**Background**

People who join a meeting or a trade-fair stand from far away are easily overlooked on a flat screen. We need a tabletop communication robot with a screen. It stands among the people present, lets the remote person look round, listen and speak, shows their name or a short text, and gestures for them. It is hired out for exhibitions and meetings. We expect to build 30 a year.

**Goals**

- A picture all round, and speech both ways.
- The head changes height by 100 mm at 30 mm/s.
- The robot turns through 340 degrees at 90 degrees/s, shakes its head 45 degrees each way at 150 degrees/s, and nods 20 degrees each way at 120 degrees/s.
- The text stays still while the head shakes or nods.
- One switch cuts the motors. The call goes on, and the robot keeps its height.

**Constraints**

- Lowered and unplugged, it fits a transport case with room for 350 x 240 x 480 mm (length, width, height).
- Mass at most 4 kg.
- It has two lifting points on top, and each alone holds 65 N.
- It stands on a 10 degree slope at any height without tipping.
- Where outer parts slide past each other as the height changes, no gap may exceed 3 mm.
- It runs from our standard mains adapter: 12 V, 90 W, with a 5.5 x 2.5 mm barrel plug. The mean draw is about 25 W.
- It is used indoors at up to 30 °C, eight hours a day.
- Parts and making should cost no more than 2,500 euros a unit at this volume, including any tooling.

# The design

**What has to move, and in what order**

Four motions are asked for, and the text fixes their order. It must turn with the robot but stay still when the head shakes or nods. So from the table upward I stack lift, rotate, display, shake and nod. The display sits in the neck, and the ball camera goes on top of the head, where only the head itself hides anything.

By my estimate the lift carries 1.8 kg, which is 18 N. I rate it at 30 N, with a peak of 80 N. The turning joints carry little. Neck and head together are about 0.8 kg within a radius of 77 mm, so ½ × 0.8 × 0.077² = 0.0024 kg m². Reaching 90 degrees/s in 0.2 s takes about 0.02 N m, so friction and the pull of the leads will matter more than inertia.

**A body that grows without opening**

One way is a fixed body with a neck that rises out of it. The neck is 107 mm across and would need 100 mm of plain tube under the display, stored in the middle of the body when lowered. I want that space for the frame and the leads, so the body itself telescopes.

Two shells would cover the stroke. Lowered, the upper one would have to stop above the power socket, which makes it about 152 mm deep. Its foot would hang some 87 mm below the lower side screw, and there one degree of tilt uses up a 1.5 mm gap. With three tiers the top one is only 77 mm deep, and the middle one runs on two posts of its own. The price is an extra shell in two pieces, with its guides.

Each tier has a 2 mm wall and stands 3.5 mm outside the next, which leaves 1.5 mm between faces. The middle tier has no drive. Four fingers of the carriage lift it by lugs. On the way down from the top it settles on ledges after 65 mm, and the top tier sinks into it. Raised, each tier still overlaps the next by 10 mm.

**A lift that stays put without a brake**

A Tr8 x 2 screw at 36% efficiency can't be driven back by the load, so it holds its height when the motors are cut. A lead of 8 mm would allow a slower screw, but its 20 degree helix is steeper than the friction angle of about 9 degrees. It would sink, and would need a brake.

The fine lead has to turn fast: 30 mm/s is 900 rpm. A 40-tooth gear on the motor drives a 20-tooth gear on the screw, so the motor turns at 450 rpm, against 600 unloaded. At 30 N the screw takes 30 × 2 / (2π × 0.36) = 27 N mm and the motor twice that, 53 N mm, against a rating of 60.

The carriage runs on two hardened 8 mm rods, 132 mm apart, in ball bushes 45 mm long. The screw stands 44 mm behind the neck axis, so 18 N gives a moment of about 0.8 N m. Taken over some 35 mm of bush length that is 11 N per bush, against a rating of 431 N. The left bush sits in a reamed hole. The right one has 0.6 mm of play in its hole and finds its place on its rod before it is screwed tight.

**Turning joints with leads through the middle**

The turn is limited, so I need no slip ring, which would be costly for USB. Four leads lie in a coil of three turns at 20 mm radius. As the neck turns 170 degrees each way, the coil opens to about 24 mm and closes to 17 mm, inside a pot of 26.8 mm inner radius. The leads then rise through a 22 mm bore in the rotate spindle.

A hollow spindle puts the servo to one side. The rotate housing's flange has a radius of 31.5 mm and the servo's nose is 9.5 mm long, so the axes must be more than 41 mm apart. Gears of 28 and 56 teeth, module 1, give 42 mm. The servo's 71 rpm becomes 213 degrees/s unloaded.

The shake joint uses the same servo and pinion on a 34-tooth wheel, for about 350 degrees/s. For the nod a third servo rides in the head and drives a bent yoke directly, at 426 degrees/s unloaded. The nod axis lies 15 mm above the middle of the head, near its balance point. If the balance is out by 10 mm, 0.37 kg asks for 0.04 N m of the 0.15 that I let this servo give. Hard stops stand at 172.5, about 49 and 21.5 degrees.

Where the head shells pass the shake spindle, I mill it to 7 mm across. Their slot is then only 8.5 mm wide.

**Thirty a year decides the processes**

A mould at 3,000 euros adds 100 euros to each of 30 units, for one shell. The cost aim rules that out, so every cover is printed. The tiers are large and open, which suits filament-printed PETG, filled and painted. The bottom tier is 292 mm long, more than a common 256 mm bed takes, so each tier has a glued-on tail. The neck and head covers have pockets and bosses that would need support, so they are sintered in PA12.

The frame is flat plate, 2 to 4 mm thick, in aluminium 5052, cut by laser, with turned posts between. A change then costs a new cutting file and no tooling. The wheels on the spindles are hobbed acetal and run against aluminium pinions.

**Power, air and leads**

With every motor at its limit the robot draws no more than 5.7 A, or 68 W. The stop switch cuts only the motor rail; computer, display and head stay on. A 40 mm fan blows through the computer's heat sink, and the air leaves by slots behind the deck. If half its rated 11 m³/h gets through, 25 W warms the air by about 14 K. Five leads reach the carriage in a rolling loop, and a trough keeps it out of the gears.

**Building it and getting back in**

The base plate takes the boards and fan, then the lift drive, rods, carriage, posts and top plate. With the carriage raised, the right bush is tightened through notches in the top plate. With it lowered, the drive is tightened from below. Deck, neck, tiers and head follow. For work in the neck, the head and the top tier come off first. That is slow, and I accept it for a clean outside.

**Check against the brief**

- **Picture and speech:** provided by the ball camera, four microphones and a loudspeaker; echo to be tested.
- **Lift:** the 100 mm stroke is met; 30 mm/s isn't surely met. At 18 N the motor gives 32 N mm and draws about 0.35 A of its 2 A at stall, which leaves 600 × (1 − 0.35 / 2) = 495 rpm against the 450 needed, before losses in the gears and the H-bridge. It has to be timed at full load; if it is slow, the motor needs a faster gearbox.
- **Turn, shake, nod:** ranges met. The unloaded speeds are more than twice those asked; to be timed under load.
- **Still text:** met, since shake and nod lie above the display.
- **Stop switch:** met. The screw locks, though the neck can then be turned by hand.
- **Case:** met, at about 300 x 209 x 435 mm with the switch.
- **Mass:** met by estimate, 3.2 kg.
- **65 N on one lifting point:** met by calculation. The load runs through the lift, and the worst place is the top plate beside the screw's bearing: 65 × 132 / 4 over 22.5 mm³ is 95 MPa, against a yield of about 160. The way in beside the bar is only 9.6 mm, enough for fingertips or a strap. Two hands under the base are better. Fingertips can slip, so each robot is to come with two sewn loops of 25 mm webbing, 220 mm long, that take a whole hand; they aren't in the model yet. Each is passed under a bar and drawn through itself, and is pulled a little outward, clear of the head. In use they are taken off and kept in the case.
- **10 degree slope:** met by estimate. Raised, the centre of mass is about 190 mm up and the feet 66 mm out, which gives 19 degrees sideways. Toward the tail the feet are 72 mm behind the neck axis; even with the centre of mass 30 mm behind it, 42 / 190 gives 12 degrees; to be tested. A sideways push of about 4 N at the camera still tips it. A passing elbow does that, so before release the base must get a detachable clamp that holds it down on the table. This need is missed, and the model has no clamp. Still to be worked out are the push that it must hold, its seat on the base plate, where the skirt leaves only 3 mm above the table, and its reach to the table's edge.
- **Sliding gaps:** met as drawn, at 1.5 mm between tiers. If two of them touched, the far side would open to the full 3 mm, so the printed parts have to be measured. Any print error comes on top of that; if it takes a gap past 3 mm, the step between the tiers must shrink.
- **Adapter:** met, 68 W at most. The mean draw is to be measured.
- **30 °C, eight hours:** to be tested.
- **Cost:** not costed. Printed covers, laser-cut plates, one servo type for three joints and no tooling serve it, but whether it stays within 2,500 euros isn't shown. Parts, printing, painting and assembly have to be priced for 30 units before release.

One more weak spot is the wedge under the head. At the neck's rear rim it is about 13 mm wide with the head level and 15 to 18 mm at the ends of the nod, so a fingertip can be nipped there as the head comes back. The round head closes on it like a cam, which multiplies the servo's force. So each time the motor rail comes on, after a stop too, the controller limits this servo to 0.15 N m, against 1 N m at stall, before the head may move. Some 0.1 m from the nod axis that is 1.5 N instead of 10, before the cam multiplies it. The nod itself needs about 0.07 N m: 0.04 for the balance, and 0.37 × 0.065² × 2.1 / 0.1 = 0.03 to reach 120 degrees/s in 0.1 s. The force on a fingertip has to be measured before release, and the limit lowered if it is too high. Whether the nod still reaches 120 degrees/s at that limit is to be timed.

design.py (build123d, millimetres) builds the pieces and their assembly, and ends with product, the parts list, where each made piece names the folder of its shop programs. Its other words: bodies: what moves as one, the first standing still; joins: how the copies of a body hold; joints: a tree, each at 0 in the pose drawn; stops: copies that meet at the end of a range; couples: gears, screws, belts and cables; followers: pushed along until they touch; cables: drawn only; order: each copy with the way it comes from, and how far; show: about six seconds of the product at work; yearly: how many are made in a year; spec: the ratings, loads, sizes and flows of such a product; drives: what moves each axis; tools: tool points with their payload; unit: two parts of one bought reducer or screw; tolerances: datums, sizes and fits that matter, by piece. Part 1 of 4:

FILE: design.py
"""Desk avatar: a telescoping body of three tiers, a turning neck with a display, and a head that shakes and nods."""

import functools
import math

from build123d import *


# ---------------------------------------------------------------- axes
LIFT_DOWN, LIFT_UP = 60, 40  # stroke below and above the drawn height
YAW = -35
ROTATE_RANGE, SHAKE_RANGE, NOD_RANGE = 170, 45, 20  # each way from straight ahead
NOD_Z, NOD_STOP, NOD_SWEEP = 395, 21.5, 22  # nod axis, the angle of its stops, and that of the shells' slot

# ---------------------------------------------------------------- tiers
HALF_W, WIDEST_Y, SIDE_R = 97.5, -17, 300  # bowed sides of the top tier
FRONT_Y, FRONT_R, CORNER_R = 113, 400, 22  # its bowed front
TAIL_Y, TAIL_R = 165, 25  # its tail
DECK_Y, DECK_R = 102, 36  # rear edge and rear corners of the deck
TIER_WALL, TIER_STEP = 2, 3.5  # each tier stands one step outside the one above, and none touches the next
SKIRT_Z, BOTTOM_RIM, MIDDLE_RIM, SHELF_Z, DECK_Z = 3, 95, 172, 220, 239
OVERLAP = 10  # least that a tier stays inside the next
MIDDLE_Z, TOP_Z = BOTTOM_RIM - LIFT_UP - OVERLAP, MIDDLE_RIM - OVERLAP
RIM_BREAK = 0.6
SEAM_Y, LAP, LAP_GAP = 115, 5, 0.1  # each tier has a glued-on tail, so that it fits the filament printer; the seam is filled and painted
TOP_LAP = 8  # the top tier's tail carries a roof
MIDDLE_DROP, MIDDLE_RISE = 25, LIFT_UP + 1.5  # the middle tier is set down on ledges, and can't be pulled out past its guides' washers
LEDGE_YS, LEDGE_X, LEDGE_W, LEDGE_IN = (-70, 80, 138), 50, 10, 4
GUIDE_SIDES, GUIDE_IN, GUIDE_L, GUIDE_WASHER = ((-1, -72), (1, 75)), 10, 105, (12, 4.3, 1)  # two posts guide the middle tier
SLEEVE_W, SLEEVE_BORE, SLEEVE_MOUTH, SLEEVE_SLOT = 17, 8.5, 13, 1.5  # its sleeves on them; the second is a slot that points to the first
OUTLET, OUTLET_PITCH, OUTLET_N = (3, 11), 7, 11  # air slots in the step behind the deck
FLOOR_IN, FLOOR_Y, SKIRT_SCREW_YS = 10, 140, (-80, 30, 132)  # flange of the bottom tier under the base plate
LUG_YS, LUG_W, LUG_IN, LUG_T = (-55, 36), 14, 7, 2  # lugs by which the carriage lifts the middle tier
PORT_Z, SOCKET_X, ROCKER_X, PORT_NOTCH = 19, -13, 9, (56, 8)  # power socket and stop switch in the tail
SLOT_Y, SLOT_L, SLOT_W, SLOT_R, SLOT_WALL = 77.5, 78, 21, 2, 2  # handle slots in the deck
HANDLE_D, HANDLE_PITCH, HANDLE_R, HANDLE_TOP = 6, 64, 10, 249
SIDE_SCREW_Y, SIDE_SCREW_HIGH = -8, 230.5
SIDE_SCREW_LOW = 174.5
PAD_X, PAD_W = 93.5, 16  # flat seat for the tier bracket
COLLAR_BORE, COLLAR_D, COLLAR_H, COLLAR_TOP, COLLAR_EDGE = 110, 128, 1, 122, 0.4
COLLAR_TUBE, COLLAR_DEEP = 114, 4.5

# ---------------------------------------------------------------- frame and lift, all
FOOT_D, FOOT_H, FEET = 12, 5, [(s * x, y) for x, y in ((70, -84), (62, 72)) for s in (-1, 1)]
BASE_END, PLATE_T = 148, 3
BASE_Z = FOOT_H + PLATE_T
FAN_AT, FAN_S, FAN_T, FAN_PITCH, FAN_HOLE, FAN_BORE, FAN_HUB, FAN_ARM, FAN_BLADES = (64, -58), 40, 10, 32, 3.5, 37.4, 21, 2, 7
INLET_W, INLET_PITCH, INLET_N = 5, 8, 5  # slots under the fan, which are its guard
DUCT_FLANGE, DUCT_WALL, DUCT_BORE, DUCT_H, DUCT_REACH, DUCT_MOUTH = 3, 1.2, 36, 11, 36, (-24, 6)
POST_D, POST_THREAD, ROD_D = 8, 9, 8
FRAME_POSTS = [(s * x, y) for x, y in ((68, -20), (66, 56)) for s in (-1, 1)]
ROD_X, ROD_Y = 66, 20
RODS = [(-ROD_X, ROD_Y), (ROD_X, ROD_Y)]
ROD_SPIGOT, ROD_SPIGOT_L, ROD_THREAD, ROD_WASHER = 6, 2.5, 8, (9, 3.2, 0.8)  # the rods' stepped ends stand in reamed holes
BUFFER_D, BUFFER_T = 16, 3
BUSH_D, BUSH_L, BUSH_FLANGE, BUSH_SQUARE, BUSH_T, BUSH_PCD, BUSH_HOLE, BUSH_SINK = 15, 45, 32, 25, 5, 24, 3.5, (6, 3.1)  # LMK8LUU
BUSH_FLOAT = 0.6  # the left bush stands in a reamed hole; the right one finds its place on its rod
BUSH_TOP = BASE_Z + BUFFER_T + LIFT_DOWN + BUSH_L
CARRIAGE_T = 4
CARRIAGE_Z = BUSH_TOP - BUSH_T - CARRIAGE_T
CARRIAGE_TOP = CARRIAGE_Z + CARRIAGE_T
CARRIAGE_SIZE, CARRIAGE_WINDOW, CARRIAGE_Y = (112, 92), (76, 58), -4
CARRIAGE_POSTS = [(s * 47, y) for y in (-42, 22) for s in (-1, 1)]
TOP_PLATE_Z = BUSH_TOP + LIFT_UP + BUFFER_T
TOP_PLATE_X, TOP_PLATE_YS, TOP_PLATE_BAY, TOP_PLATE_NOTCH = 76, (-28, 64), (57, 33), 6.5
MODULE, PRESSURE_ANGLE, BACKLASH, GEAR_W = 1, 20, 0.1, 6
MOTOR_TEETH, SCREW_TEETH, PINION_TEETH, ROTATE_TEETH = 40, 20, 28, 56
LEAD_D, LEAD, LEAD_Y, JOURNAL_D, JOURNAL_FLAT = 8, 2, 44, 5, 4.5
MOTOR_Y = LEAD_Y + MODULE * (MOTOR_TEETH + SCREW_TEETH) / 2
MOTOR_D, MOTOR_OFF, MOTOR_RING, MOTOR_BOSS, MOTOR_SHAFT, MOTOR_FLAT = 37, 7, 31, 12, 6, 5.5
MOTOR_GEARS, MOTOR_CAN, MOTOR_CAN_L, MOTOR_ENCODER, MOTOR_SHAFT_L, MOTOR_FLAT_L, MOTOR_BOSS_H = 19, 34.5, 30.8, 13, 21, 12, 6
DRIVE_STANDOFF, DRIVE_POSTS = 20, [(s * x, y) for x, y in ((20, 35), (22, 99)) for s in (-1, 1)]
DRIVE_Z = BASE_Z + DRIVE_STANDOFF
DRIVE_TOP = DRIVE_Z + PLATE_T
LIFT_GEAR_Z, MOTOR_HUB_D, SCREW_HUB_D, LIFT_HUB_L = BASE_Z + 3, 22, 14, 6
SET_Z = GEAR_W + LIFT_HUB_L / 2
LEAD_BEARING = (JOURNAL_D, 16, 5, 18, 1)  # F625: bore, outside, width, flange and its thickness
LEAD_FROM, LEAD_TO = DRIVE_TOP + LEAD_BEARING[4], TOP_PLATE_Z - LEAD_BEARING[4] - 0.6  # shoulders, with end play
NUT_FLANGE, NUT_T, NUT_D, NUT_L, NUT_SPIGOT, NUT_PCD, NUT_PILOT = 22, 3.5, 10.2, 15, 1.5, 16, 10.3
HALL_L, HALL_W, HALL_T, HALL_PITCH = 25.5, 11, 3, 17
LIMIT_AT, MAGNET_D, LIFT_MAGNET_L = (34, 52), 6, 15  # the switches mark about the last 15 of each end; the encoder counts the rest
CLIP_D, CLIP_W, CLIP_T, CLIP_REACH, CLIP_AT = 7, 10, 1.2, 11.5, (-44, 34)
CLIP_SCREW_AT = (CLIP_AT[0] + CLIP_REACH, CLIP_AT[1])
TROUGH_YS, TROUGH_W, TROUGH_H, TROUGH_WALL, TROUGH_SCREW_YS = (42, 130), 10, 36, 1.5, (56, 112)  # it guides the cable loop past the gears
POT_D, POT_H, POT_WALL, POT_DOOR, POT_SCREWS = 56, 58, 1.2, 14, [(-43, -8), (43, 8)]  # it holds the coil that takes up the neck's turn
TAB_W, TAB_T = 9, 2  # the screwed tabs of trough, pot and cable liner
BOARD_T, BOARD_HOLE, CLINCH_D, CLINCH_L = 1.6, 2.7, 4.2, 10
BOARD_Z = FOOT_H + CLINCH_L
MOTION_SIZE, MOTION_AT, MOTION_PITCH = (96, 58), (8, -6), (88, 50)
COMPUTER_SIZE, COMPUTER_AT, COMPUTER_PITCH = (85, 56), (0, -70), (58, 49)  # single-board computer pattern, 58 x 49
COMPUTER_HOLES_X = 10
MOTION_PLUGS = {"supply": (34, 21), "stop": (21, 21), "motor": (2, 23), "servos": (-14, 23), "lower limit": (-25, 23), "upper limit": (-35, 23),
                "home": (-42, 8), "display": (-42, -4), "computer": (-26, -23), "head": (43, 7), "fan": (43, -9)}
SOCKET_PIN, SOCKET_MOUTH, SOCKET_FLANGE, SOCKET_FLANGE_H, SOCKET_NECK, SOCKET_FLATS = 2.45, 6.3, 13.8, 2, 12, 11
SOCKET_LEN, SOCKET_DEEP, SOCKET_NUT, SOCKET_NUT_H, SOCKET_TAG = 14, 10, 14, 4.3, (3, 0.6, 4.5)
PLUG_LEAD, PLUG_BOOT = 12, 22
ROCKER, ROCKER_RIM, ROCKER_CUT, ROCKER_DEPTH, ROCKER_TILT, ROCKER_TAB, ROCKER_TABS = (21, 15), 2, (19.2, 13), 12.5, 10, (0.8, 4.8, 7.5), (0, 7)
TIE_BUNDLE, TIE_W, TIE_T, TIE_HEAD, TIE_ZS, CARRIAGE_TIE_ZS = 10.5, 2.5, 1, (5, 4.7, 3.6), (75, 125), (145, 190)

# ---------------------------------------------------------------- deck plate and rotate joint, all
DECK_PLATE_Z = 225
DECK_PLATE_TOP = DECK_PLATE_Z + PLATE_T
DECK_PLATE_SIZE, DECK_PLATE_WAIST, DECK_ARM = (84, 182), (112, 84), (176, 40)
DECK_WINDOW, DECK_WINDOW_Y = (56, 22), 50
BRACKET_T, BRACKET_W, BRACKET_TONGUE, BRACKET_TAB, BRACKET_RELIEF, BRACKET_EDGE = 2, 40, 12, 17, 2, 4.5
BRACKET_HOLES = [(-12.5, -14), (-12.5, 14)]
SERVO_NOSE, SERVO_L, SERVO_W, SERVO_H, HORN_D, HORN_T, HORN_PCD = 9.5, 34, 20, 23, 16, 3, 12
SERVO_HOLES = [(x, y) for x in (-7.5, 22.5) for y in (-8, 8)]
SERVO_PORT = (12, 6)  # its bus sockets, one on each side
PINION_W, PINION_BORE, PINION_RECESS = 6.5, 6, 1  # its screws end 0.5 short of the servo's case
SERVO_PLATE_T, SERVO_PLATE_W, SERVO_PLATE_YS, SERVO_PLATE_SCREWS = 2, 46, (-70, -27), [(s * 18, y) for y in (-64, -40) for s in (-1, 1)]
ROTATE_SERVO_Z = DECK_PLATE_Z - SERVO_PLATE_T
ROTATE_BEARING = (30, 42, 7)
ROTATE_HOUSING = dict(bearing=ROTATE_BEARING, length=27, body=48, flange=63, flange_t=6, spigot=45, spigot_h=3, bore=39, pcd=55, screw=3, count=4, first=45)
ROTATE_Y = -MODULE * (ROTATE_TEETH + PINION_TEETH) / 2
ROTATE_BORE, ROTATE_STEP, ROTATE_FLANGE, ROTATE_PILOT, ROTATE_PCD, WHEEL_PCD = 22, 33, 44, 26, 37, 26
ROTATE_GEAR_Z = ROTATE_SERVO_Z - SERVO_H - HORN_T - GEAR_W + PINION_RECESS
WHEEL_BORE, WHEEL_WEB, END_PLAY, PILOT_H = 20, 4, 0.3, 2
STOP_R, STOP_PIN, STOP_LUG = 44, (4, 6), (7.5, 6, 3)
HOME_AT, HOME_MAGNET_L = (-44, -8), 3

# ---------------------------------------------------------------- neck
NECK_D, NECK_FLAT, NECK_TOP, NECK_ROUND, NECK_WALL = 107, 34, 299, 2.5, 2
NECK_Z, NECK_FLOOR, NECK_GAP = 232, 3, 0.3  # floor of the neck frame, and the gap under the cover
GRIP_S, GRIP_T, GRIP_SQUEEZE, GRIP_R, GRIP_SLIT, GRIP_Z = 19, 3, 0.4, 5, 0.8, 3.5  # slit rubber that holds the leads in the neck's floor
GRIP_BOSS, GRIP_BORE, GRIP_LEADS = 30, 16, (2.4, 2.4, 3.2, 2.5)  # head supply, servo bus, USB and display, a quarter turn apart
THROAT_D, THROAT_Z = 63, 301.3
FOAM_BORE, FOAM_T = 57, 1.5  # ring on the throat, clear of the nodding head
THROAT_BORE, DISH_Z, DISH_HOLE, CEILING_Z = 55, 298.3, 33, 295.5  # dish that clears the nodding head
WINDOW, WINDOW_Z, BEZEL_T, BEZEL_SCREW = (73.5, 47), 267.5, 2, 28.25
SCREEN, SCREEN_X = (66, 45), 2.8
BEZEL_SLOT, BEZEL_SLOT_AT = (4, 1.2), (27, 28)
DISPLAY, DISPLAY_T, DISPLAY_BACK, DISPLAY_FRAME = (77, 50), 4, (66, 39), 8
GASKET_T, GASKET_SQUEEZE = 2, 0.6
SHAKE_PLATE_Z, SHAKE_PLATE_R, SHAKE_PLATE_YS = 287, 50.5, (-22.5, 45)
SHAKE_PLATE_TOP = SHAKE_PLATE_Z + PLATE_T
PILLAR_X, PILLAR_YS, PILLAR_D, GUSSET_H = 37, (-10, 20), 8, 18
PILLARS = [(s * PILLAR_X, y) for y in PILLAR_YS for s in (-1, 1)]
COVER_SCREWS, COVER_BOSS = [(-23.5, -4), (23.5, -4)], (9, 5)
SHAKE_BEARING, SHAKE_TEETH = (20, 27, 4), 34
SHAKE_HOUSING = dict(bearing=SHAKE_BEARING, length=23.5, body=32, flange=41, flange_t=4, spigot=30, spigot_h=1.5, bore=25.5, pcd=36, screw=2, count=3, first=90)
SHAKE_Y = MODULE * (SHAKE_TEETH + PINION_TEETH) / 2
SHAKE_TOP = SHAKE_PLATE_Z + SHAKE_HOUSING["spigot_h"]
SHAKE_GEAR_Z = SHAKE_PLATE_Z - SERVO_H - HORN_T - GEAR_W + PINION_RECESS
SHAKE_BORE, SHAKE_WAIST, SHAKE_FLANGE, SHAKE_PILOT, SHAKE_PCD = 14, 22, 31, 16.5, 26.5
SHAKE_HUB_D, SHAKE_HUB_L, SHAKE_NOSE_D, SHAKE_END = 28, 4, 24.5, 3
SHAKE_PIN, SHAKE_PIN_Z = (3, 12), 292  # the pin swings clear over the plate and stops on two heads of the housing's screws
KEY, KEY_IN_SHAFT, KEY_IN_HUB = (3, 10), 1.8, 1.4  # DIN 6885 A
CIRCLIP_T, CIRCLIP_GROOVE, CIRCLIP_SLOT = 1.2, 19, 1.3  # DIN 471
FLATS, FLAT_ZS, FLAT_R = 7, (297, 310), 2  # the spindle is this narrow where the shells' slot runs on it
LINER_PLAY, LINER_WALL, LINER_SLIT, LINER_Z, LINER_POST, LINER_SCREW = 0.4, 0.8, 3.4, 293, (7, 10), (-19, 0)
SHAKE_COLLAR, SHAKE_COLLAR_ZS, SERVO_SUNK = 28, (289, 294.5), 1
SHAKE_WHEEL_Z = SHAKE_GEAR_Z - SHAKE_HUB_L
SHAKE_Z = SHAKE_WHEEL_Z - SHAKE_END

# ---------------------------------------------------------------- head; heights are from the nod axis
HEAD_D, HEAD_H, HEAD_R, HEAD_MID, HEAD_WALL = 154, 150, 56, -15, 2
CAP_Z, CAP_GAP = 53, 0.3
LOBES = [(54, 43.5, 8, 5), (58, 41, 8.5, 7), (61.5, 36, 9.5, 8), (64, 28, 11.5, 7), (65.3, 21, 15, 2.5)]  # height, radius, inner edge, corner
EYE_X, EYE_Z, EYE_D = 36.25, -17, 28.5
MOUTH, MOUTH_Z, MOUTH_BEVEL_Y = (34.5, 24.5), -24, -75
LENS_Z, LENS_D, LENS_Y, LENS_CONE = 19.5, 6, -71.5, 41  # forehead camera at the foot of a cone
BALL_D, BALL_Z, BALL_FLAT, BALL_STEM, BALL_LENS, BALL_GLASS = 37.6, 81.5, 15, 15, 17.5, 7
PEDESTAL_D, PEDESTAL_Z = 19, 66.3
STEM_Z, STEM_SCREWS, STEM_SLOT = 62.5, [(-5, 0), (5, 0)], (12, 5)  # the slot lets the camera's plug through
YOKE_Z, YOKE_X, YOKE_W, YOKE_TONGUE = -43, 30, 26, (6, 25)
IDLER_BEARING, IDLER_X, IDLER_BOSS = (5, 10, 4, 11.6, 0.8), 1 - YOKE_X, 12  # MF105
SERVO_X, SERVO_WALL = YOKE_X - HORN_T - SERVO_H, 4
TRAY_Z, TRAY_T, TRAY_SIZE, TRAY_CORNER, TRAY_WINDOW = 17, 3, (108, 88), 24, (34, 16, -23)  # shelf of the head frame
FACE_SCREWS = [(s * x, z) for x, z in ((48, 11), (28, 27)) for s in (-1, 1)]
SHELL_SCREWS = [(s * 60, HEAD_MID + z) for z in (-44, 44) for s in (-1, 1)]
SHELL_LAP, SHELL_BOSS, SHELL_SEAT = 2.5, 9, 3
NECK_SLOT = (FLATS + 1.5, SHAKE_WAIST + 2)  # too narrow for a finger
CAP_POST_R, CAP_POST_D, CAP_LIP = 39, 7, (82, 86.4, 3)
MIC_D, MIC_Z, MIC_PORT_R, MIC_PORT_D, MIC_SCREW_R = 70, 46, 31, 2.5, 20
HUB_SIZE, HUB_Y, HUB_PITCH, HUB_Z = (48, 26), 10, 42, 26
EYE_FLANGE, EYE_FLANGE_T, CUP_Y, CUP_WALL, CUP_EAR, EYE_SCREW = 32, 1.2, -46, 1.5, 3, 20
EAR_D, SMALL_BOSS, EYE_PLUG = 8, 6, 6
MOUTH_SEAT, GRILLE_Y, GRILLE_T, GRILLE_RIM, GRILLE_HOLE, GRILLE_PITCH = -71.5, -74.8, 1.2, 2.25, 1.5, 2.7
SPEAKER, SPEAKER_T, SPEAKER_EAR_Y, SPEAKER_SCREW = (30, 44), 14, -62, 26
SPEAKER_Y = MOUTH_SEAT + GRILLE_T + GASKET_T - GASKET_SQUEEZE
FACE_CAMERA, FACE_CAMERA_Y, FACE_CAMERA_SCREW = (32, 14), -63, 12

# ---------------------------------------------------------------- holes for standard parts
CLEAR = {2: 2.4, 2.2: 2.6, 2.5: 2.9, 3: 3.4, 4: 4.5}  # ISO 273, medium
PITCH = {2: 0.4, 2.5: 0.45, 3: 0.5, 4: 0.7}
TAP_DRILL = {2: 1.6, 2.5: 2.05, 3: 2.5, 4: 3.3}
PILOT = {2.2: 1.75, 2.9: 2.3}  # for screws that form their own thread in plastic
INSERT_L = {2: 4, 3: 5, 4: 6}
SINK_D, SINK_H = 4.48, 1.24  # head of ISO 10642 M2
WASHER = (7, 3.2, 0.5)  # ISO 7089 M3
SPIGOT_PLAY = 0.2
FIT, BREAK = 0.02, 0.3  # play of a bonded bearing seat and grip of a dowel; edge break and lead-in

UP, DOWN = (Align.CENTER, Align.CENTER, Align.MIN), (Align.CENTER, Align.CENTER, Align.MAX)
BIG = 500


# ================================================================ shared shapes
def ring_of(d, count, first=0, at=(0, 0)):
    """Places on a pitch circle."""
    turns = [math.radians(first + 360 * k / count) for k in range(count)]
    return [(at[0] + d / 2 * math.cos(t), at[1] + d / 2 * math.sin(t)) for t in turns]


def grid_of(pitch, at=(0, 0)):
    """The four corners of a hole pattern."""
    return [(at[0] + i * pitch[0] / 2, at[1] + j * pitch[1] / 2) for j in (-1, 1) for i in (-1, 1)]


YOKE_SCREWS, HORN_SCREWS, WHEEL_SCREWS, NECK_SCREWS, NUT_HOLES = (ring_of(d, 4, 45) for d in (SHAKE_PCD, HORN_PCD, WHEEL_PCD, ROTATE_PCD, NUT_PCD))
BUSH_HOLES = ring_of(BUSH_PCD, 4, 45)


def level(z, up=1):
    """A level plane that looks up or down; x and y keep their sense on the first, y is mirrored on the second."""
    return Plane(origin=(0, 0, z), x_dir=(1, 0, 0), z_dir=(0, 0, up))


def upright(y):
    """A plane across y that looks forward, with x and z as its coordinates."""
    return Plane.XZ.offset(-y)


def pegs(plane, places, d, length, mode=Mode.ADD):
    """Round bosses from a plane along its normal, or against it if the length is negative."""
    with Locations(plane), Locations(*places):
        Cylinder(d / 2, abs(length), align=UP if length > 0 else DOWN, mode=mode)


def bores(plane, places, d, length):
    pegs(plane, places, d, length, Mode.SUBTRACT)


def drill_depth(size, thread):
    """Full-diameter depth of the core hole under a blind thread."""
    return thread + 3 * PITCH[size]


def tapped(plane, places, size, thread):
    """Blind threads into the face that lies in the plane, with the core hole and the drill's point."""
    core, deep = TAP_DRILL[size], drill_depth(size, thread)
    point = core / 2 / math.tan(math.radians(59))
    bores(plane, places, size, -thread)
    bores(plane, places, core, -deep)
    with Locations(plane.offset(-deep)), Locations(*places):
        Cone(0, core / 2, point, align=DOWN, mode=Mode.SUBTRACT)


def countersunk(plane, places, depth, sunk=0):
    """Holes for countersunk M2 screws into the face that lies in the plane; their heads lie sunk below it."""
    bores(plane, places, CLEAR[2], -depth)
    bores(plane, places, SINK_D, 1)
    with Locations(plane), Locations(*places):
        Cone(1, SINK_D / 2 + sunk, SINK_H + sunk, align=DOWN, mode=Mode.SUBTRACT)


def led_in(plane, places, d):
    """Chamfers the mouths of holes in the face that lies in the plane."""
    with Locations(plane), Locations(*places):
        Cone(d / 2, d / 2 + BREAK, BREAK, align=DOWN, mode=Mode.SUBTRACT)


def section(points):
    """The half section of a round piece, from (diameter, z) or (diameter, z, chamfer) corners."""
    with BuildSketch(Plane.XZ) as half:
        Polygon(*[(p[0] / 2, p[1]) for p in points], align=None)
        for d, z, size in (p for p in points if len(p) > 2):
            chamfer(half.vertices().sort_by_distance((d / 2, z, 0))[0], size)
    return half.sketch


def round_holes(*tables):
    """Round holes in the sketch that is open, from tables of diameter: places."""
    for table in tables:
        for d, places in table.items():
            with Locations(*places):
                Circle(d / 2, mode=Mode.SUBTRACT)


def gear_outline(count):
    """Involute teeth, one of them on +x."""
    angle, pitch = math.radians(PRESSURE_ANGLE), MODULE * count / 2
    base, root, tip = pitch * math.cos(angle), pitch - 1.25 * MODULE, pitch + MODULE
    foot = max(base, pitch - 0.9 * MODULE)

    def flank(r, tooth, side, more=0.0):
        roll = math.acos(min(base / r, 1))
        half = (math.pi * MODULE / 2 - BACKLASH) / (2 * pitch) + math.tan(angle) - angle - math.tan(roll) + roll + more / r
        turn = 2 * math.pi * tooth / count + side * half
        return r * math.cos(turn), r * math.sin(turn)

    flare = 0.2 * MODULE  # the hob's corner leaves a fillet at the root
    with BuildSketch() as wheel:
        with BuildLine():
            for k in range(count):
                Line(flank(root, k, -1, flare), flank(foot, k, -1))
                ThreePointArc(*(flank(r, k, -1) for r in (foot, pitch, tip)))
                RadiusArc(flank(tip, k, -1), flank(tip, k, 1), -tip)
                ThreePointArc(*(flank(r, k, 1) for r in (tip, pitch, foot)))
                Line(flank(foot, k, 1), flank(root, k, 1, flare))
                Line(flank(root, k, 1, flare), flank(root, k + 1, -1, flare))
        make_face()
    return wheel.sketch


# ================================================================ tiers
def side_x(y, grow=0):
    """Half the width of the plan at y."""
    return HALF_W - SIDE_R + math.sqrt((SIDE_R + grow) ** 2 - (y - WIDEST_Y) ** 2)


def plan(grow, z=0, rear=TAIL_Y, rear_r=TAIL_R):
    """The top tier's plan at height z, grown all round."""
    with BuildSketch(level(z)) as outline:
        with Locations((0, FRONT_R - FRONT_Y)):
            Circle(FRONT_R + grow)
        for turn, x in ((0, SIDE_R - HALF_W), (180, HALF_W - SIDE_R)):
            with Locations(Location((x, WIDEST_Y), turn)):
                Circle(SIDE_R + grow, mode=Mode.INTERSECT)
        with Locations((0, rear + grow)):
            Rectangle(BIG, BIG, align=(Align.CENTER, Align.MAX), mode=Mode.INTERSECT)
        fillet(outline.vertices().sort_by(Axis.Y)[:2], CORNER_R + grow)
        fillet(outline.vertices().sort_by(Axis.Y)[-2:], rear_r + grow)
    return outline.sketch


def ledges(inner, z):
    """The ribs on the bottom tier's inside that take the middle tier, as a sketch at z."""
    with BuildSketch(level(z)) as strips:
        with Locations(*[Location((s * side_x(y), y), s * math.degrees(math.asin((y - WIDEST_Y) / SIDE_R))) for y in LEDGE_YS for s in (-1, 1)]):
            Rectangle(40, LEDGE_W)
        with Locations((-LEDGE_X, -FRONT_Y), (LEDGE_X, -FRONT_Y)):
            Rectangle(LEDGE_W, 40)
        add(plan(inner + 1), mode=Mode.INTERSECT)
        add(plan(inner - LEDGE_IN), mode=Mode.SUBTRACT)
    return strips.sketch


def tier_half(whole, grow, mode, lap=LAP):
    """A tier's tail (INTERSECT) or the rest of it (SUBTRACT); they meet in a half lap, with a gap for the glue."""
    gap = LAP_GAP / 2 if mode == Mode.INTERSECT else -LAP_GAP / 2
    with BuildSketch(level(-1)) as tail:
        with Locations((0, SEAM_Y)):
            Rectangle(BIG, lap, align=(Align.CENTER, Align.MIN))
        add(plan(grow - TIER_WALL / 2 + gap), mode=Mode.SUBTRACT)
        with Locations((0, SEAM_Y + lap)):
            Rectangle(BIG, BIG, align=(Align.CENTER, Align.MIN))
    with BuildPart() as half:
        add(whole)
        extrude(tail.sketch, BIG, dir=(0, 0, 1), mode=mode)
    return half.part


SKIRT_SCREWS = [(s * round(side_x(y, -FLOOR_IN / 2)), y) for y in SKIRT_SCREW_YS for s in (-1, 1)]
GUIDES = [(s * round(side_x(y, -GUIDE_IN)), y) for s, y in GUIDE_SIDES]


@functools.cache
def bottom_shell():
    grow, height, floor = 2 * TIER_STEP, BOTTOM_RIM - SKIRT_Z, FOOT_H - SKIRT_Z
    inner, ledge = grow - TIER_WALL, MIDDLE_Z - MIDDLE_DROP - SKIRT_Z
    with BuildPart() as tier:
        extrude(plan(grow), height)
        chamfer(tier.edges().filter_by(Plane.XY), RIM_BREAK)
        extrude(plan(inner, floor), height, mode=Mode.SUBTRACT)
        extrude(plan(-FLOOR_IN, 0, FLOOR_Y + FLOOR_IN, TAIL_R), floor, mode=Mode.SUBTRACT)
        extrude(ledges(inner, floor), ledge - floor)
        bores(level(0), GUIDES, POST_D + 1, floor)  # room for the heads of the guide posts' screws
        bores(level(0), SKIRT_SCREWS, CLEAR[3], floor)
        with BuildSketch(upright(TAIL_Y + grow)):  # cut-outs of a 5.5 x 2.5 panel socket and a 21 x 15 rocker
            with Locations((SOCKET_X, PORT_Z - SKIRT_Z)):
                Circle(SOCKET_NECK / 2 + 0.15)
                Rectangle(BIG, SOCKET_FLATS + 0.3, mode=Mode.INTERSECT)
            with Locations((ROCKER_X, PORT_Z - SKIRT_Z)):
                Rectangle(ROCKER_CUT[0] + 0.2, ROCKER_CUT[1])
        extrude(amount=TIER_WALL, mode=Mode.SUBTRACT)
    return tier.part


def make_bottom_tier():
    return tier_half(bottom_shell(), 2 * TIER_STEP, Mode.SUBTRACT)


def make_bottom_tail():
    return tier_half(bottom_shell(), 2 * TIER_STEP, Mode.INTERSECT)


@functools.cache
def middle_shell():
    height, inner, lug_z = MIDDLE_RIM - MIDDLE_Z, TIER_STEP - TIER_WALL, CARRIAGE_TOP - MIDDLE_Z
    seat = BASE_Z + GUIDE_L - MIDDLE_RISE - MIDDLE_Z  # a guide's washer meets the cone at this height
    cone = [(seat + (d - GUIDE_WASHER[0]) / 2, d) for d in (SLEEVE_BORE, SLEEVE_MOUTH)]
    aim = math.degrees(math.atan2(GUIDES[1][1] - GUIDES[0][1], GUIDES[1][0] - GUIDES[0][0]))
    with BuildPart() as room:
        extrude(plan(inner), height)
        for y in LUG_YS:  # lifting lugs, sloped on top
            x, reach = side_x(y) - LUG_IN, 2 * LUG_IN
            with BuildSketch(upright(y)):
                Polygon((x, lug_z), (x + reach, lug_z), (x + reach, lug_z + LUG_T + reach), (x, lug_z + LUG_T), align=None)
                mirror(about=Plane.YZ)
            extrude(amount=LUG_W / 2, both=True, mode=Mode.SUBTRACT)
        for x, y in GUIDES:  # sleeves for the guide posts, sloped on top
            side, top = math.copysign(1, x), cone[1][0] + 1
            near, reach = x - side * SLEEVE_W / 2, GUIDE_IN + SLEEVE_W
            with BuildSketch(upright(y)):
                Polygon((near, 0), (near + side * reach, 0), (near + side * reach, top + reach), (near, top), align=None)
            extrude(amount=SLEEVE_W / 2, both=True, mode=Mode.SUBTRACT)
    with BuildPart() as tier:
        extrude(plan(TIER_STEP), height)
        chamfer(tier.edges().filter_by(Plane.XY), RIM_BREAK)
        add(room.part, mode=Mode.SUBTRACT)
        for at, slot in zip(GUIDES, (0, SLEEVE_SLOT)):
            for z, d in [(0, SLEEVE_BORE), *cone, (lug_z, SLEEVE_MOUTH)]:
                with BuildSketch(level(z)), Locations(at):
                    SlotCenterToCenter(slot, d, rotation=aim) if slot else Circle(d / 2)
            loft(ruled=True, mode=Mode.SUBTRACT)
        with Locations((0, TAIL_Y, 0)):  # clears the socket and the switch
            Box(PORT_NOTCH[0], 20, PORT_NOTCH[1], align=UP, mode=Mode.SUBTRACT)
    return tier.part


def make_middle_tier():
    return tier_half(middle_shell(), TIER_STEP, Mode.SUBTRACT)


def make_middle_tail():
    return tier_half(middle_shell(), TIER_STEP, Mode.INTERSECT)


def side_plane(side, x, z=0):
    """A plane that looks out of the right (1) or left (-1) side, through the side screws; its second coordinate is the height."""
    return Plane(origin=(side * x, SIDE_SCREW_Y, z), x_dir=(0, side, 0), z_dir=(side, 0, 0))


@functools.cache
def top_shell():
    height, shelf, seat = DECK_Z - TOP_Z, SHELF_Z - TOP_Z, DECK_PLATE_TOP - TOP_Z
    with BuildPart() as room:
        extrude(plan(-TIER_WALL), shelf - TIER_WALL)
        extrude(plan(-TIER_WALL, shelf - TIER_WALL, DECK_Y, DECK_R), height - shelf)
        with Locations(*[(s * (PAD_X + 5), SIDE_SCREW_Y, 0) for s in (-1, 1)]):  # seats for the brackets
            Box(10, PAD_W, height, align=UP, mode=Mode.SUBTRACT)
        with BuildSketch(level(seat)):  # the slots' walls stand on the deck plate
            with Locations((0, -SLOT_Y), (0, SLOT_Y)):
                RectangleRounded(SLOT_L + 2 * SLOT_WALL, SLOT_W + 2 * SLOT_WALL, SLOT_R + SLOT_WALL)
        extrude(amount=height, mode=Mode.SUBTRACT)
    with BuildPart() as tier:
        extrude(plan(0), shelf)
        extrude(plan(0, shelf, DECK_Y, DECK_R), height - shelf)
        fillet(tier.edges().group_by(Axis.Z)[-1], 2 * RIM_BREAK)
        add(room.part, mode=Mode.SUBTRACT)
        with BuildSketch(level(seat)):
            with Locations((0, -SLOT_Y), (0, SLOT_Y)):
                RectangleRounded(SLOT_L, SLOT_W, SLOT_R)
            Circle(COLLAR_TUBE / 2 + 0.1)
        extrude(amount=height, mode=Mode.SUBTRACT)
        with BuildSketch(upright(DECK_Y)):  # the fan's air leaves here, and between the tiers
            with Locations((0, (shelf + height - TIER_WALL) / 2)), GridLocations(OUTLET_PITCH, 1, OUTLET_N, 1):
                SlotOverall(OUTLET[1], OUTLET[0], rotation=90)
        extrude(amount=TIER_WALL, mode=Mode.SUBTRACT)
        for side in (-1, 1):
            countersunk(side_plane(side, PAD_X + 4 - BREAK, -TOP_Z), [(0, SIDE_SCREW_LOW), (0, SIDE_SCREW_HIGH)], 5)
    return tier.part


def make_top_tier():
    return tier_half(top_shell(), 0, Mode.SUBTRACT, TOP_LAP)


def make_top_tail():
    return tier_half(top_shell(), 0, Mode.INTERSECT, TOP_LAP)


def make_deck_collar():
    with BuildPart() as collar:
        revolve(section([(COLLAR_BORE, -COLLAR_DEEP), (COLLAR_TUBE, -COLLAR_DEEP), (COLLAR_TUBE, 0), (COLLAR_D, 0), (COLLAR_D, COLLAR_EDGE),
                         (COLLAR_TOP, COLLAR_H), (COLLAR_BORE, COLLAR_H, BREAK)]), Axis.Z)
    return collar.part


def flat_ring(outside, bore, thickness):
    with BuildPart() as ring:
        with BuildSketch():
            Circle(outside / 2)
            Circle(bore / 2, mode=Mode.SUBTRACT)
        extrude(amount=thickness)
    return ring.part


HANDLE_H, HANDLE_THREAD = HANDLE_TOP - HANDLE_D / 2 - DECK_PLATE_TOP, 6
HANDLE_FEET = grid_of((HANDLE_PITCH, 2 * SLOT_Y))


def make_handle():
    x = HANDLE_PITCH / 2
    with BuildPart() as handle:
        with BuildLine(Plane.XZ):
            FilletPolyline((-x, 0), (-x, HANDLE_H), (x, HANDLE_H), (x, 0), radius=HANDLE_R)
        with BuildSketch():
            with Locations((-x, 0)):
                Circle(HANDLE_D / 2)
        sweep()
        tapped(level(0, -1), [(-x, 0), (x, 0)], 3, HANDLE_THREAD)  # M3
    return handle.part


# ================================================================ frame and lift
def hall_holes(at, along_x=True):
    return [(at[0] + s * HALL_PITCH / 2 * along_x, at[1] + s * HALL_PITCH / 2 * (not along_x)) for s in (-1, 1)]


MOTION_HOLES = grid_of(MOTION_PITCH, MOTION_AT)
COMPUTER_HOLES = grid_of(COMPUTER_PITCH, (COMPUTER_AT[0] + COMPUTER_HOLES_X, COMPUTER_AT[1]))
FAN_HOLES = grid_of((FAN_PITCH, FAN_PITCH))[1::2]  # the two that the duct leaves open
FAN_SCREWS = [(FAN_AT[0] + x, FAN_AT[1] + y) for x, y in FAN_HOLES]
TROUGH_SCREWS = [(CLIP_SCREW_AT[0], y) for y in TROUGH_SCREW_YS]
BASE_TAPS, BASE_DRILLED = {3: SKIRT_SCREWS + [CLIP_SCREW_AT] + FAN_SCREWS + TROUGH_SCREWS}, {CLINCH_D: MOTION_HOLES + COMPUTER_HOLES}
ROD_SEATS = {ROD_SPIGOT: RODS}


def make_base_plate():
    with BuildPart() as plate:
        with BuildSketch():
            add(plan(0.5, 0, BASE_END, 10))
            for k in range(INLET_N):
                x = INLET_PITCH * (k - INLET_N // 2)
                with Locations((FAN_AT[0] + x, FAN_AT[1])):
                    SlotOverall(round(math.sqrt(FAN_BORE ** 2 - 4 * x ** 2)), INLET_W, rotation=90, mode=Mode.SUBTRACT)
            round_holes(BASE_TAPS, BASE_DRILLED, ROD_SEATS, {CLEAR[3]: DRIVE_POSTS, CLEAR[4]: FRAME_POSTS + GUIDES})
        extrude(amount=PLATE_T)
    return plate.part


def duct_plan(half, reach):
    """The hood over the fan and its nozzle, which points to -x; half is half its width."""
    grow, (near, far) = half - DUCT_BORE / 2, DUCT_MOUTH
    with BuildSketch(level(DUCT_FLANGE)) as outline:
        Polygon((0, -half), (0, half), (-FAN_S / 2, half), (-reach, far + grow), (-reach, near - grow), (-FAN_S / 2, -half), align=None)
        Circle(half)
    return outline.sketch


def make_fan_duct():
    """It lies on the fan, and turns its air through the computer's heat sink."""
    with BuildPart() as duct:
        with BuildSketch():
            RectangleRounded(FAN_S, FAN_S, 3)
            round_holes({CLEAR[3]: FAN_HOLES, DUCT_BORE: [(0, 0)]})
        extrude(amount=DUCT_FLANGE)
        extrude(duct_plan(DUCT_BORE / 2 + DUCT_WALL, DUCT_REACH), DUCT_H + DUCT_WALL, dir=(0, 0, 1))
        extrude(duct_plan(DUCT_BORE / 2, DUCT_REACH), DUCT_H, dir=(0, 0, 1), mode=Mode.SUBTRACT)
    return duct.part


def make_loop_trough():
    """About the middle line of the cable loop."""
    (front, rear), screws = TROUGH_YS, [(CLIP_REACH, y) for y in TROUGH_SCREW_YS]
    along = (Align.CENTER, Align.MIN, Align.MIN)
    with BuildPart() as trough:
        with BuildSketch():
            with Locations(*[(x / 2, y) for x, y in screws]):
                SlotCenterToCenter(CLIP_REACH, TAB_W)
            round_holes({CLEAR[3]: screws})
        extrude(amount=TAB_T)
        with Locations((0, front, 0)):
            Box(TROUGH_W + 2 * TROUGH_WALL, rear - front, TROUGH_H, align=along)
            fillet(trough.edges().filter_by(Axis.X).group_by(Axis.Z)[-1], TROUGH_W)
        with Locations((0, front, CLIP_T)):
            Box(TROUGH_W, rear - front, TROUGH_H, align=along, mode=Mode.SUBTRACT)
    return trough.part


def make_coil_pot():
    """The leads come in by its two doors and the open half of its floor."""
    inside = POT_D / 2 - POT_WALL
    with BuildPart() as pot:
        with BuildSketch():
            SlotArc(Edge.make_line(*POT_SCREWS), TAB_W)
            Circle(POT_D / 2)
            round_holes({CLEAR[3]: POT_SCREWS})
        extrude(amount=TAB_T)
        Cylinder(POT_D / 2, POT_H, align=UP)
        bores(level(TAB_T), [(0, 0)], 2 * inside, POT_H)
        with BuildSketch():
            Circle(inside)
            Rectangle(POT_D, POT_D, align=(Align.MAX, Align.CENTER), mode=Mode.INTERSECT)
        extrude(amount=TAB_T, mode=Mode.SUBTRACT)
        for turn, z in ((100, 0), (280, TAB_T)):
            with Locations(Location((0, 0, z), (0, 0, turn))):
                Box(POT_D, POT_D, POT_DOOR, align=Align.MIN, rotation=(0, 0, -15), mode=Mode.SUBTRACT)
    return pot.part


def post(length):
    """A round bar with an M4 thread in each end."""
    with BuildPart() as bar:
        Cylinder(POST_D / 2, length, align=UP)
        chamfer(bar.edges().filter_by(GeomType.CIRCLE), BREAK)
        for end in (level(0, -1), level(length)):
            tapped(end, [(0, 0)], 4, POST_THREAD)
    return bar.part


FRAME_POST_L, CARRIAGE_POST_L = TOP_PLATE_Z - BASE_Z, DECK_PLATE_Z - CARRIAGE_TOP


def make_frame_post():
    return post(FRAME_POST_L)


def make_carriage_post():
    return post(CARRIAGE_POST_L)


def make_guide_post():
    return post(GUIDE_L)


def make_guide_rod():
    """Its lower shoulder lies on z = 0."""
    spigot, top = ROD_SPIGOT - FIT, FRAME_POST_L
    with BuildPart() as rod:
        revolve(section([(0, -ROD_SPIGOT_L), (spigot, -ROD_SPIGOT_L, BREAK), (spigot, 0), (ROD_D, 0, BREAK), (ROD_D, top, BREAK), (spigot, top),
                         (spigot, top + ROD_SPIGOT_L, BREAK), (0, top + ROD_SPIGOT_L)]), Axis.Z)
        for end in (level(-ROD_SPIGOT_L, -1), level(top + ROD_SPIGOT_L)):
            tapped(end, [(0, 0)], 3, ROD_THREAD)
    return rod.part


LEAD_SEAT_D = LEAD_BEARING[1] + FIT
LIMIT_TAPS, LEAD_SEAT = {3: hall_holes(LIMIT_AT)}, {LEAD_SEAT_D: [(0, LEAD_Y)]}


def make_top_plate():
    (front, rear), (bay_x, bay_y) = TOP_PLATE_YS, TOP_PLATE_BAY
    with BuildPart() as plate:
        with BuildSketch() as outline:
            with Locations((0, rear)):
                Rectangle(2 * TOP_PLATE_X, rear - front, align=(Align.CENTER, Align.MAX))
            with Locations((0, bay_y)):  # the rotate unit and the carriage posts pass through this bay
                Rectangle(2 * bay_x, BIG, align=(Align.CENTER, Align.MAX), mode=Mode.SUBTRACT)
            fillet(outline.vertices(), 6)
            with Locations(RODS[1]):  # notches that let the right bush's screws and their key through
                for x, y in BUSH_HOLES:
                    with Locations((x + math.copysign(TOP_PLATE_NOTCH / 2, x), y)):
                        SlotCenterToCenter(TOP_PLATE_NOTCH, TOP_PLATE_NOTCH, mode=Mode.SUBTRACT)
            round_holes(LIMIT_TAPS, LEAD_SEAT, ROD_SEATS, {CLEAR[4]: FRAME_POSTS})
        extrude(amount=PLATE_T)
        led_in(level(0, -1), [(0, -LEAD_Y)], LEAD_SEAT_D)
    return plate.part


MOTOR_SCREWS = ring_of(MOTOR_RING, 3, 90, (0, MOTOR_Y + MOTOR_OFF))  # washers keep them 0.5 short of the 3 that the gearbox allows


def make_drive_plate():
    (_, front), (x, rear), margin = DRIVE_POSTS[0], DRIVE_POSTS[-1], 5
    with BuildPart() as plate:
        with BuildSketch() as outline:
            with Locations((0, (front + rear) / 2)):
                Rectangle(2 * (x + margin), rear - front + 3 * margin)
            with Locations(LIMIT_AT):  # wing for the lower limit switch
                Rectangle(HALL_L + 2, HALL_W + 5)
            fillet(outline.vertices(), 4)
            round_holes(LIMIT_TAPS, LEAD_SEAT, {CLEAR[3]: DRIVE_POSTS + MOTOR_SCREWS, MOTOR_BOSS + 0.4: [(0, MOTOR_Y)]})
        extrude(amount=PLATE_T)
        led_in(level(PLATE_T), [(0, LEAD_Y)], LEAD_SEAT_D)
    return plate.part


BUSH_SCREWS = [(rod_x + x, rod_y + y) for rod_x, rod_y in RODS for x, y in BUSH_HOLES]
NUT_SCREWS = [(x, LEAD_Y + y) for x, y in NUT_HOLES]
CARRIAGE_TAPS, CARRIAGE_REAMED = {3: [CLIP_SCREW_AT] + BUSH_SCREWS + POT_SCREWS}, {BUSH_D + FIT: RODS[:1]}
CARRIAGE_DRILLED = {CLEAR[3]: NUT_SCREWS, NUT_PILOT: [(0, LEAD_Y)], MAGNET_D + 0.1: [LIMIT_AT]}


def make_carriage_plate():
    with BuildPart() as plate:
        with BuildSketch():
            with Locations((0, CARRIAGE_Y)):
                RectangleRounded(*CARRIAGE_SIZE, 8)
            with Locations((0, LEAD_Y)):
                Circle(NUT_FLANGE / 2 + 3)
            with Locations(*RODS):
                Circle(BUSH_FLANGE / 2 + 1)
            for side in (-1, 1):  # four fingers under the middle tier's lugs
                for (x, y), lug_y in zip((CARRIAGE_POSTS[1], RODS[1]), LUG_YS):
                    SlotArc(Edge.make_line((side * x, y), (side * (side_x(lug_y) - 1 - LUG_W / 2), lug_y)), LUG_W - 2)
            with Locations((LIMIT_AT[0], LIMIT_AT[1] - 8)):  # tongue for the magnet
                SlotCenterToCenter(16, MAGNET_D + 5, rotation=90)
            with Locations((0, CARRIAGE_Y)):
                RectangleRounded(*CARRIAGE_WINDOW, 10, mode=Mode.SUBTRACT)
            round_holes(CARRIAGE_TAPS, CARRIAGE_REAMED, CARRIAGE_DRILLED, {CLEAR[4]: CARRIAGE_POSTS, BUSH_D + BUSH_FLOAT: RODS[1:]})
        extrude(amount=CARRIAGE_T)
        led_in(level(CARRIAGE_T), RODS[:1], BUSH_D + FIT)
    return plate.part


def make_buffer():
    return flat_ring(BUFFER_D, ROD_D + 0.5, BUFFER_T)


def radial(z):
    """A plane through the axis at height z that looks along +x."""
    return Plane.YZ.shift_origin((0, 0, z))


def lift_gear(count, bore, hub, nose=0):
    with BuildPart() as gear:
        extrude(gear_outline(count), GEAR_W)
        pegs(level(GEAR_W), [(0, 0)], hub, LIFT_HUB_L)
        if nose:  # it holds the bearing's inner ring against the screw's shoulder
            pegs(level(GEAR_W + LIFT_HUB_L), [(0, 0)], LEAD_D, nose)
        bores(level(0), [(0, 0)], bore, BIG)
        chamfer([e for e in gear.faces().sort_by(Axis.Z)[-1].edges()], BREAK)
        bores(radial(SET_Z), [(0, 0)], 3, hub)  # M3 set screw on the shaft's flat
    return gear.part


def make_motor_gear():
    return lift_gear(MOTOR_TEETH, MOTOR_SHAFT, MOTOR_HUB_D)


SCREW_NOSE = LEAD_FROM - LEAD_BEARING[2] - LIFT_GEAR_Z - GEAR_W - LIFT_HUB_L


def make_screw_gear():
    return lift_gear(SCREW_TEETH, JOURNAL_D, SCREW_HUB_D, SCREW_NOSE)


def make_motion_board():
    with BuildPart() as board:
        with BuildSketch():
            RectangleRounded(*MOTION_SIZE, 3)
            round_holes({BOARD_HOLE: grid_of(MOTION_PITCH)})
        extrude(amount=BOARD_T)
    return board.part


# ================================================================ deck plate, rotate and shake joints
def housing_screws(housing):
    return ring_of(housing["pcd"], housing["count"], housing["first"])


ROTATE_SERVO_SCREWS = [(y, ROTATE_Y - x) for x, y in SERVO_HOLES]
BRACKET_SCREWS = [(s * (PAD_X + x), SIDE_SCREW_Y + y) for s in (-1, 1) for x, y in BRACKET_HOLES]
DECK_TAPS, DECK_REAMED = {3: hall_holes(HOME_AT, False) + BRACKET_SCREWS + SERVO_PLATE_SCREWS}, {STOP_PIN[0] - FIT: [(0, -STOP_R)]}


def make_deck_plate():
    with BuildPart() as plate:
        with BuildSketch() as outline:
            Rectangle(*DECK_PLATE_SIZE)
            with Locations((0, SIDE_SCREW_Y)):
                Rectangle(*DECK_PLATE_WAIST)
                Rectangle(*DECK_ARM)
            fillet(outline.vertices(), 5)
            with Locations((0, DECK_WINDOW_Y)):
                RectangleRounded(*DECK_WINDOW, 6, mode=Mode.SUBTRACT)
            round_holes(DECK_TAPS, DECK_REAMED, {CLEAR[4]: CARRIAGE_POSTS, ROTATE_HOUSING["spigot"] + SPIGOT_PLAY: [(0, 0)]},
                        {CLEAR[3]: HANDLE_FEET + housing_screws(ROTATE_HOUSING)})
        extrude(amount=PLATE_T)
        led_in(level(PLATE_T), [(0, -STOP_R)], STOP_PIN[0] - FIT)
    return plate.part


def make_servo_plate():
    """It carries the rotate servo, sets its mesh, and comes off from below."""
    front, rear = SERVO_PLATE_YS
    with BuildPart() as plate:
        with BuildSketch() as outline:
            with Locations((0, rear)):
                Rectangle(SERVO_PLATE_W, rear - front, align=(Align.CENTER, Align.MAX))
            Circle(ROTATE_HOUSING["flange"] / 2 + 0.5, mode=Mode.SUBTRACT)
            fillet(outline.vertices(), 2)
            round_holes({CLEAR[3]: SERVO_PLATE_SCREWS})
        extrude(amount=SERVO_PLATE_T)
        countersunk(level(SERVO_PLATE_T), ROTATE_SERVO_SCREWS, SERVO_PLATE_T)
    return plate.part


BRACKET_HEIGHTS = [z - DECK_PLATE_Z for z in (SIDE_SCREW_LOW, SIDE_SCREW_HIGH)]
BRACKET_LEG = 22  # the tabs reach this far down the strip


def bracket_web():
    """The upright part of the tier bracket, up to where its tabs bend; y across, z up."""
    low, high = BRACKET_HEIGHTS[0] - BRACKET_EDGE, BRACKET_HEIGHTS[1] + BRACKET_EDGE
    half, tongue, bend = BRACKET_W / 2, BRACKET_TONGUE / 2, -2 * BRACKET_T
    with BuildSketch() as web:
        Polygon((-tongue, low), (tongue, low), (half, -BRACKET_LEG), (half, bend), (-half, bend), (-half, -BRACKET_LEG), align=None)
        with Locations((0, bend)):
            Rectangle(BRACKET_TONGUE, high - bend, align=(Align.CENTER, Align.MIN))
        fillet(web.vertices().group_by(Axis.Y)[0] + web.vertices().group_by(Axis.Y)[-1], 2)
        with Locations(*[(s * (tongue + BRACKET_RELIEF / 2), bend) for s in (-1, 1)]):
            SlotCenterToCenter(2 * BRACKET_T, BRACKET_RELIEF, rotation=90, mode=Mode.SUBTRACT)
    return web.sketch


BRACKET_TAB_W = (BRACKET_W - BRACKET_TONGUE) / 2 - BRACKET_RELIEF

def bent_corner(thickness, flat):
    """The section of a right-angle bend and its flat leg: the outer corner is the origin, the leg runs to -x, the bend ends at -y."""
    with BuildSketch() as corner:
        with Locations((-2 * thickness, -2 * thickness)):
            Circle(2 * thickness)
            Circle(thickness, mode=Mode.SUBTRACT)
            Rectangle(2 * thickness, 2 * thickness, align=Align.MIN, mode=Mode.INTERSECT)
        with Locations((-2 * thickness, 0)):
            Rectangle(flat - 2 * thickness, thickness, align=Align.MAX)
    return corner.sketch


def make_tier_bracket():
    with BuildPart() as bracket:
        extrude(Plane.YZ * bracket_web(), BRACKET_T, dir=(-1, 0, 0))
        for y in (-BRACKET_W / 2, BRACKET_W / 2 - BRACKET_TAB_W):
            extrude(upright(y) * bent_corner(BRACKET_T, BRACKET_TAB), BRACKET_TAB_W, dir=(0, 1, 0))
        bores(Plane.YZ, [(0, z) for z in BRACKET_HEIGHTS], 2, -BRACKET_T)
        bores(level(0), BRACKET_HOLES, CLEAR[3], -BRACKET_T)
    return bracket.part


def bearing_housing(bearing, length, body, flange, flange_t, spigot, spigot_h, bore, pcd, screw, count, first):
    """A flanged sleeve with a bearing seat in each end; its flange seats on z = 0."""
    seat, width = bearing[1] + FIT, bearing[2]
    top, foot = spigot_h, spigot_h - length
    with BuildPart() as housing:
        revolve(section([(seat, foot, BREAK), (body, foot, BREAK), (body, -flange_t), (flange, -flange_t, BREAK), (flange, 0, BREAK), (spigot, 0), (spigot, top, BREAK),
                         (seat, top, BREAK), (seat, top - width), (bore, top - width), (bore, foot + width), (seat, foot + width)]), Axis.Z)
        bores(level(0), ring_of(pcd, count, first), screw, -flange_t)
    return housing.part


def make_rotate_housing():
    return bearing_housing(**ROTATE_HOUSING)


def make_shake_housing():
    return bearing_housing(**SHAKE_HOUSING)


ROTATE_SPINDLE_Z = ROTATE_GEAR_Z + WHEEL_WEB
ROTATE_JOURNAL_L, ROTATE_SPINDLE_L, WHEEL_THREAD = DECK_PLATE_TOP - ROTATE_SPINDLE_Z, NECK_Z - ROTATE_SPINDLE_Z, 5


def make_rotate_spindle():
    journal, step, top = ROTATE_BEARING[0] - FIT, ROTATE_JOURNAL_L, ROTATE_SPINDLE_L
    under = top - PLATE_T
    with BuildPart() as spindle:
        revolve(section([(ROTATE_BORE, 0, BREAK), (journal, 0, BREAK), (journal, step), (ROTATE_STEP, step), (ROTATE_STEP, under), (ROTATE_FLANGE, under, BREAK), (ROTATE_FLANGE, top, BREAK),
                         (ROTATE_PILOT, top), (ROTATE_PILOT, top + PILOT_H, BREAK), (ROTATE_BORE, top + PILOT_H, BREAK)]), Axis.Z)
        bores(level(top), NECK_SCREWS, 3, -PLATE_T)
        tapped(level(0, -1), WHEEL_SCREWS, 2, WHEEL_THREAD)
    return spindle.part


ROTATE_NOSE = DECK_PLATE_TOP - ROTATE_HOUSING["length"] - END_PLAY - ROTATE_GEAR_Z


def make_rotate_wheel():
    with BuildPart() as wheel:
        extrude(gear_outline(ROTATE_TEETH), GEAR_W)
        pegs(level(0), [(0, 0)], ROTATE_STEP + 1, ROTATE_NOSE)  # the nose keeps the spindle in its bearings
        bores(level(WHEEL_WEB), [(0, 0)], ROTATE_BEARING[0], BIG)
        chamfer(wheel.faces().sort_by(Axis.Z)[-1].edges().sort_by(SortBy.RADIUS)[0], BREAK)
        bores(level(0), [(0, 0)], WHEEL_BORE, BIG)
        bores(level(0), WHEEL_SCREWS, CLEAR[2], WHEEL_WEB)
    return wheel.part


def make_servo_pinion():
    with BuildPart() as pinion:
        extrude(gear_outline(PINION_TEETH), PINION_W)
        bores(level(PINION_W), [(0, 0)], HORN_D + 0.1, -PINION_RECESS)  # centres on the horn
        led_in(level(PINION_W), [(0, 0)], HORN_D + 0.1)
        bores(level(0), [(0, 0)], PINION_BORE, PINION_W)
        bores(level(0), HORN_SCREWS, CLEAR[2], PINION_W)
    return pinion.part


SHAKE_SERVO_SCREWS = [(x, SHAKE_Y + y) for x, y in SERVO_HOLES]
SHAKE_TAPS, SHAKE_DRILLED = {3: COVER_SCREWS}, {CLEAR[2]: housing_screws(SHAKE_HOUSING)}


def make_shake_plate():
    front, rear = SHAKE_PLATE_YS
    with BuildPart() as plate:
        with BuildSketch() as outline:
            Circle(SHAKE_PLATE_R)
            with Locations((0, rear)):
                Rectangle(2 * (PILLAR_X + 5), rear - front, align=(Align.CENTER, Align.MAX), mode=Mode.INTERSECT)
            fillet(outline.vertices(), 3)
            round_holes(SHAKE_TAPS, SHAKE_DRILLED, {CLEAR[3]: PILLARS, SHAKE_HOUSING["spigot"] + SPIGOT_PLAY: [(0, 0)]})
        extrude(amount=PLATE_T)
        countersunk(level(PLATE_T), SHAKE_SERVO_SCREWS, PLATE_T, SERVO_SUNK)
    return plate.part


SHAKE_JOURNAL_L, SHAKE_SPINDLE_L = SHAKE_TOP - SHAKE_Z, NOD_Z + YOKE_Z - SHAKE_Z
COLLAR_FROM, COLLAR_TO, FLAT_FROM, FLAT_TO = (z - SHAKE_Z for z in SHAKE_COLLAR_ZS + FLAT_ZS)
SHAKE_NOSE = SHAKE_TOP - SHAKE_HOUSING["length"] - END_PLAY - SHAKE_WHEEL_Z
GROOVE_FROM, KEY_AT, KEY_FLOOR = SHAKE_END - CIRCLIP_T, SHAKE_END + round(SHAKE_NOSE / 2, 1), SHAKE_BEARING[0] / 2 - KEY_IN_SHAFT


def make_shake_spindle():
    journal, step, top = SHAKE_BEARING[0] - FIT, SHAKE_JOURNAL_L, SHAKE_SPINDLE_L
    under = top - PLATE_T
    with BuildPart() as spindle:
        revolve(section([(SHAKE_BORE, 0, BREAK), (journal, 0, BREAK), (journal, step), (SHAKE_WAIST, step), (SHAKE_WAIST, under), (SHAKE_FLANGE, under, BREAK), (SHAKE_FLANGE, top, BREAK),
                         (SHAKE_PILOT, top), (SHAKE_PILOT, top + PILOT_H, BREAK), (SHAKE_BORE, top + PILOT_H, BREAK)]), Axis.Z)
        revolve(section([(SHAKE_WAIST, COLLAR_FROM), (SHAKE_COLLAR, COLLAR_FROM, BREAK), (SHAKE_COLLAR, COLLAR_TO), (SHAKE_WAIST, COLLAR_TO)]), Axis.Z)  # seat of the stop pin
        with BuildSketch(level(GROOVE_FROM)):  # for the circlip
            Circle(SHAKE_WAIST / 2)
            Circle(CIRCLIP_GROOVE / 2, mode=Mode.SUBTRACT)
        extrude(amount=CIRCLIP_SLOT, mode=Mode.SUBTRACT)
        with BuildSketch(radial(KEY_AT).offset(KEY_FLOOR)):
            SlotOverall(KEY[1], KEY[0], rotation=90)
        extrude(amount=KEY[0], mode=Mode.SUBTRACT)
        with BuildSketch(upright(0)):  # the flats break into the bore; the liner closes it again
            with Locations(*[(s * (FLATS + SHAKE_WAIST) / 2, (FLAT_FROM + FLAT_TO) / 2) for s in (-1, 1)]):
                RectangleRounded(SHAKE_WAIST, FLAT_TO - FLAT_FROM, FLAT_R)
        extrude(amount=SHAKE_WAIST, both=True, mode=Mode.SUBTRACT)
        bores(level(top), YOKE_SCREWS, 2, -PLATE_T)
        bores(upright(0), [(0, SHAKE_PIN_Z - SHAKE_Z)], SHAKE_PIN[0] - FIT, SHAKE_COLLAR)
    return spindle.part
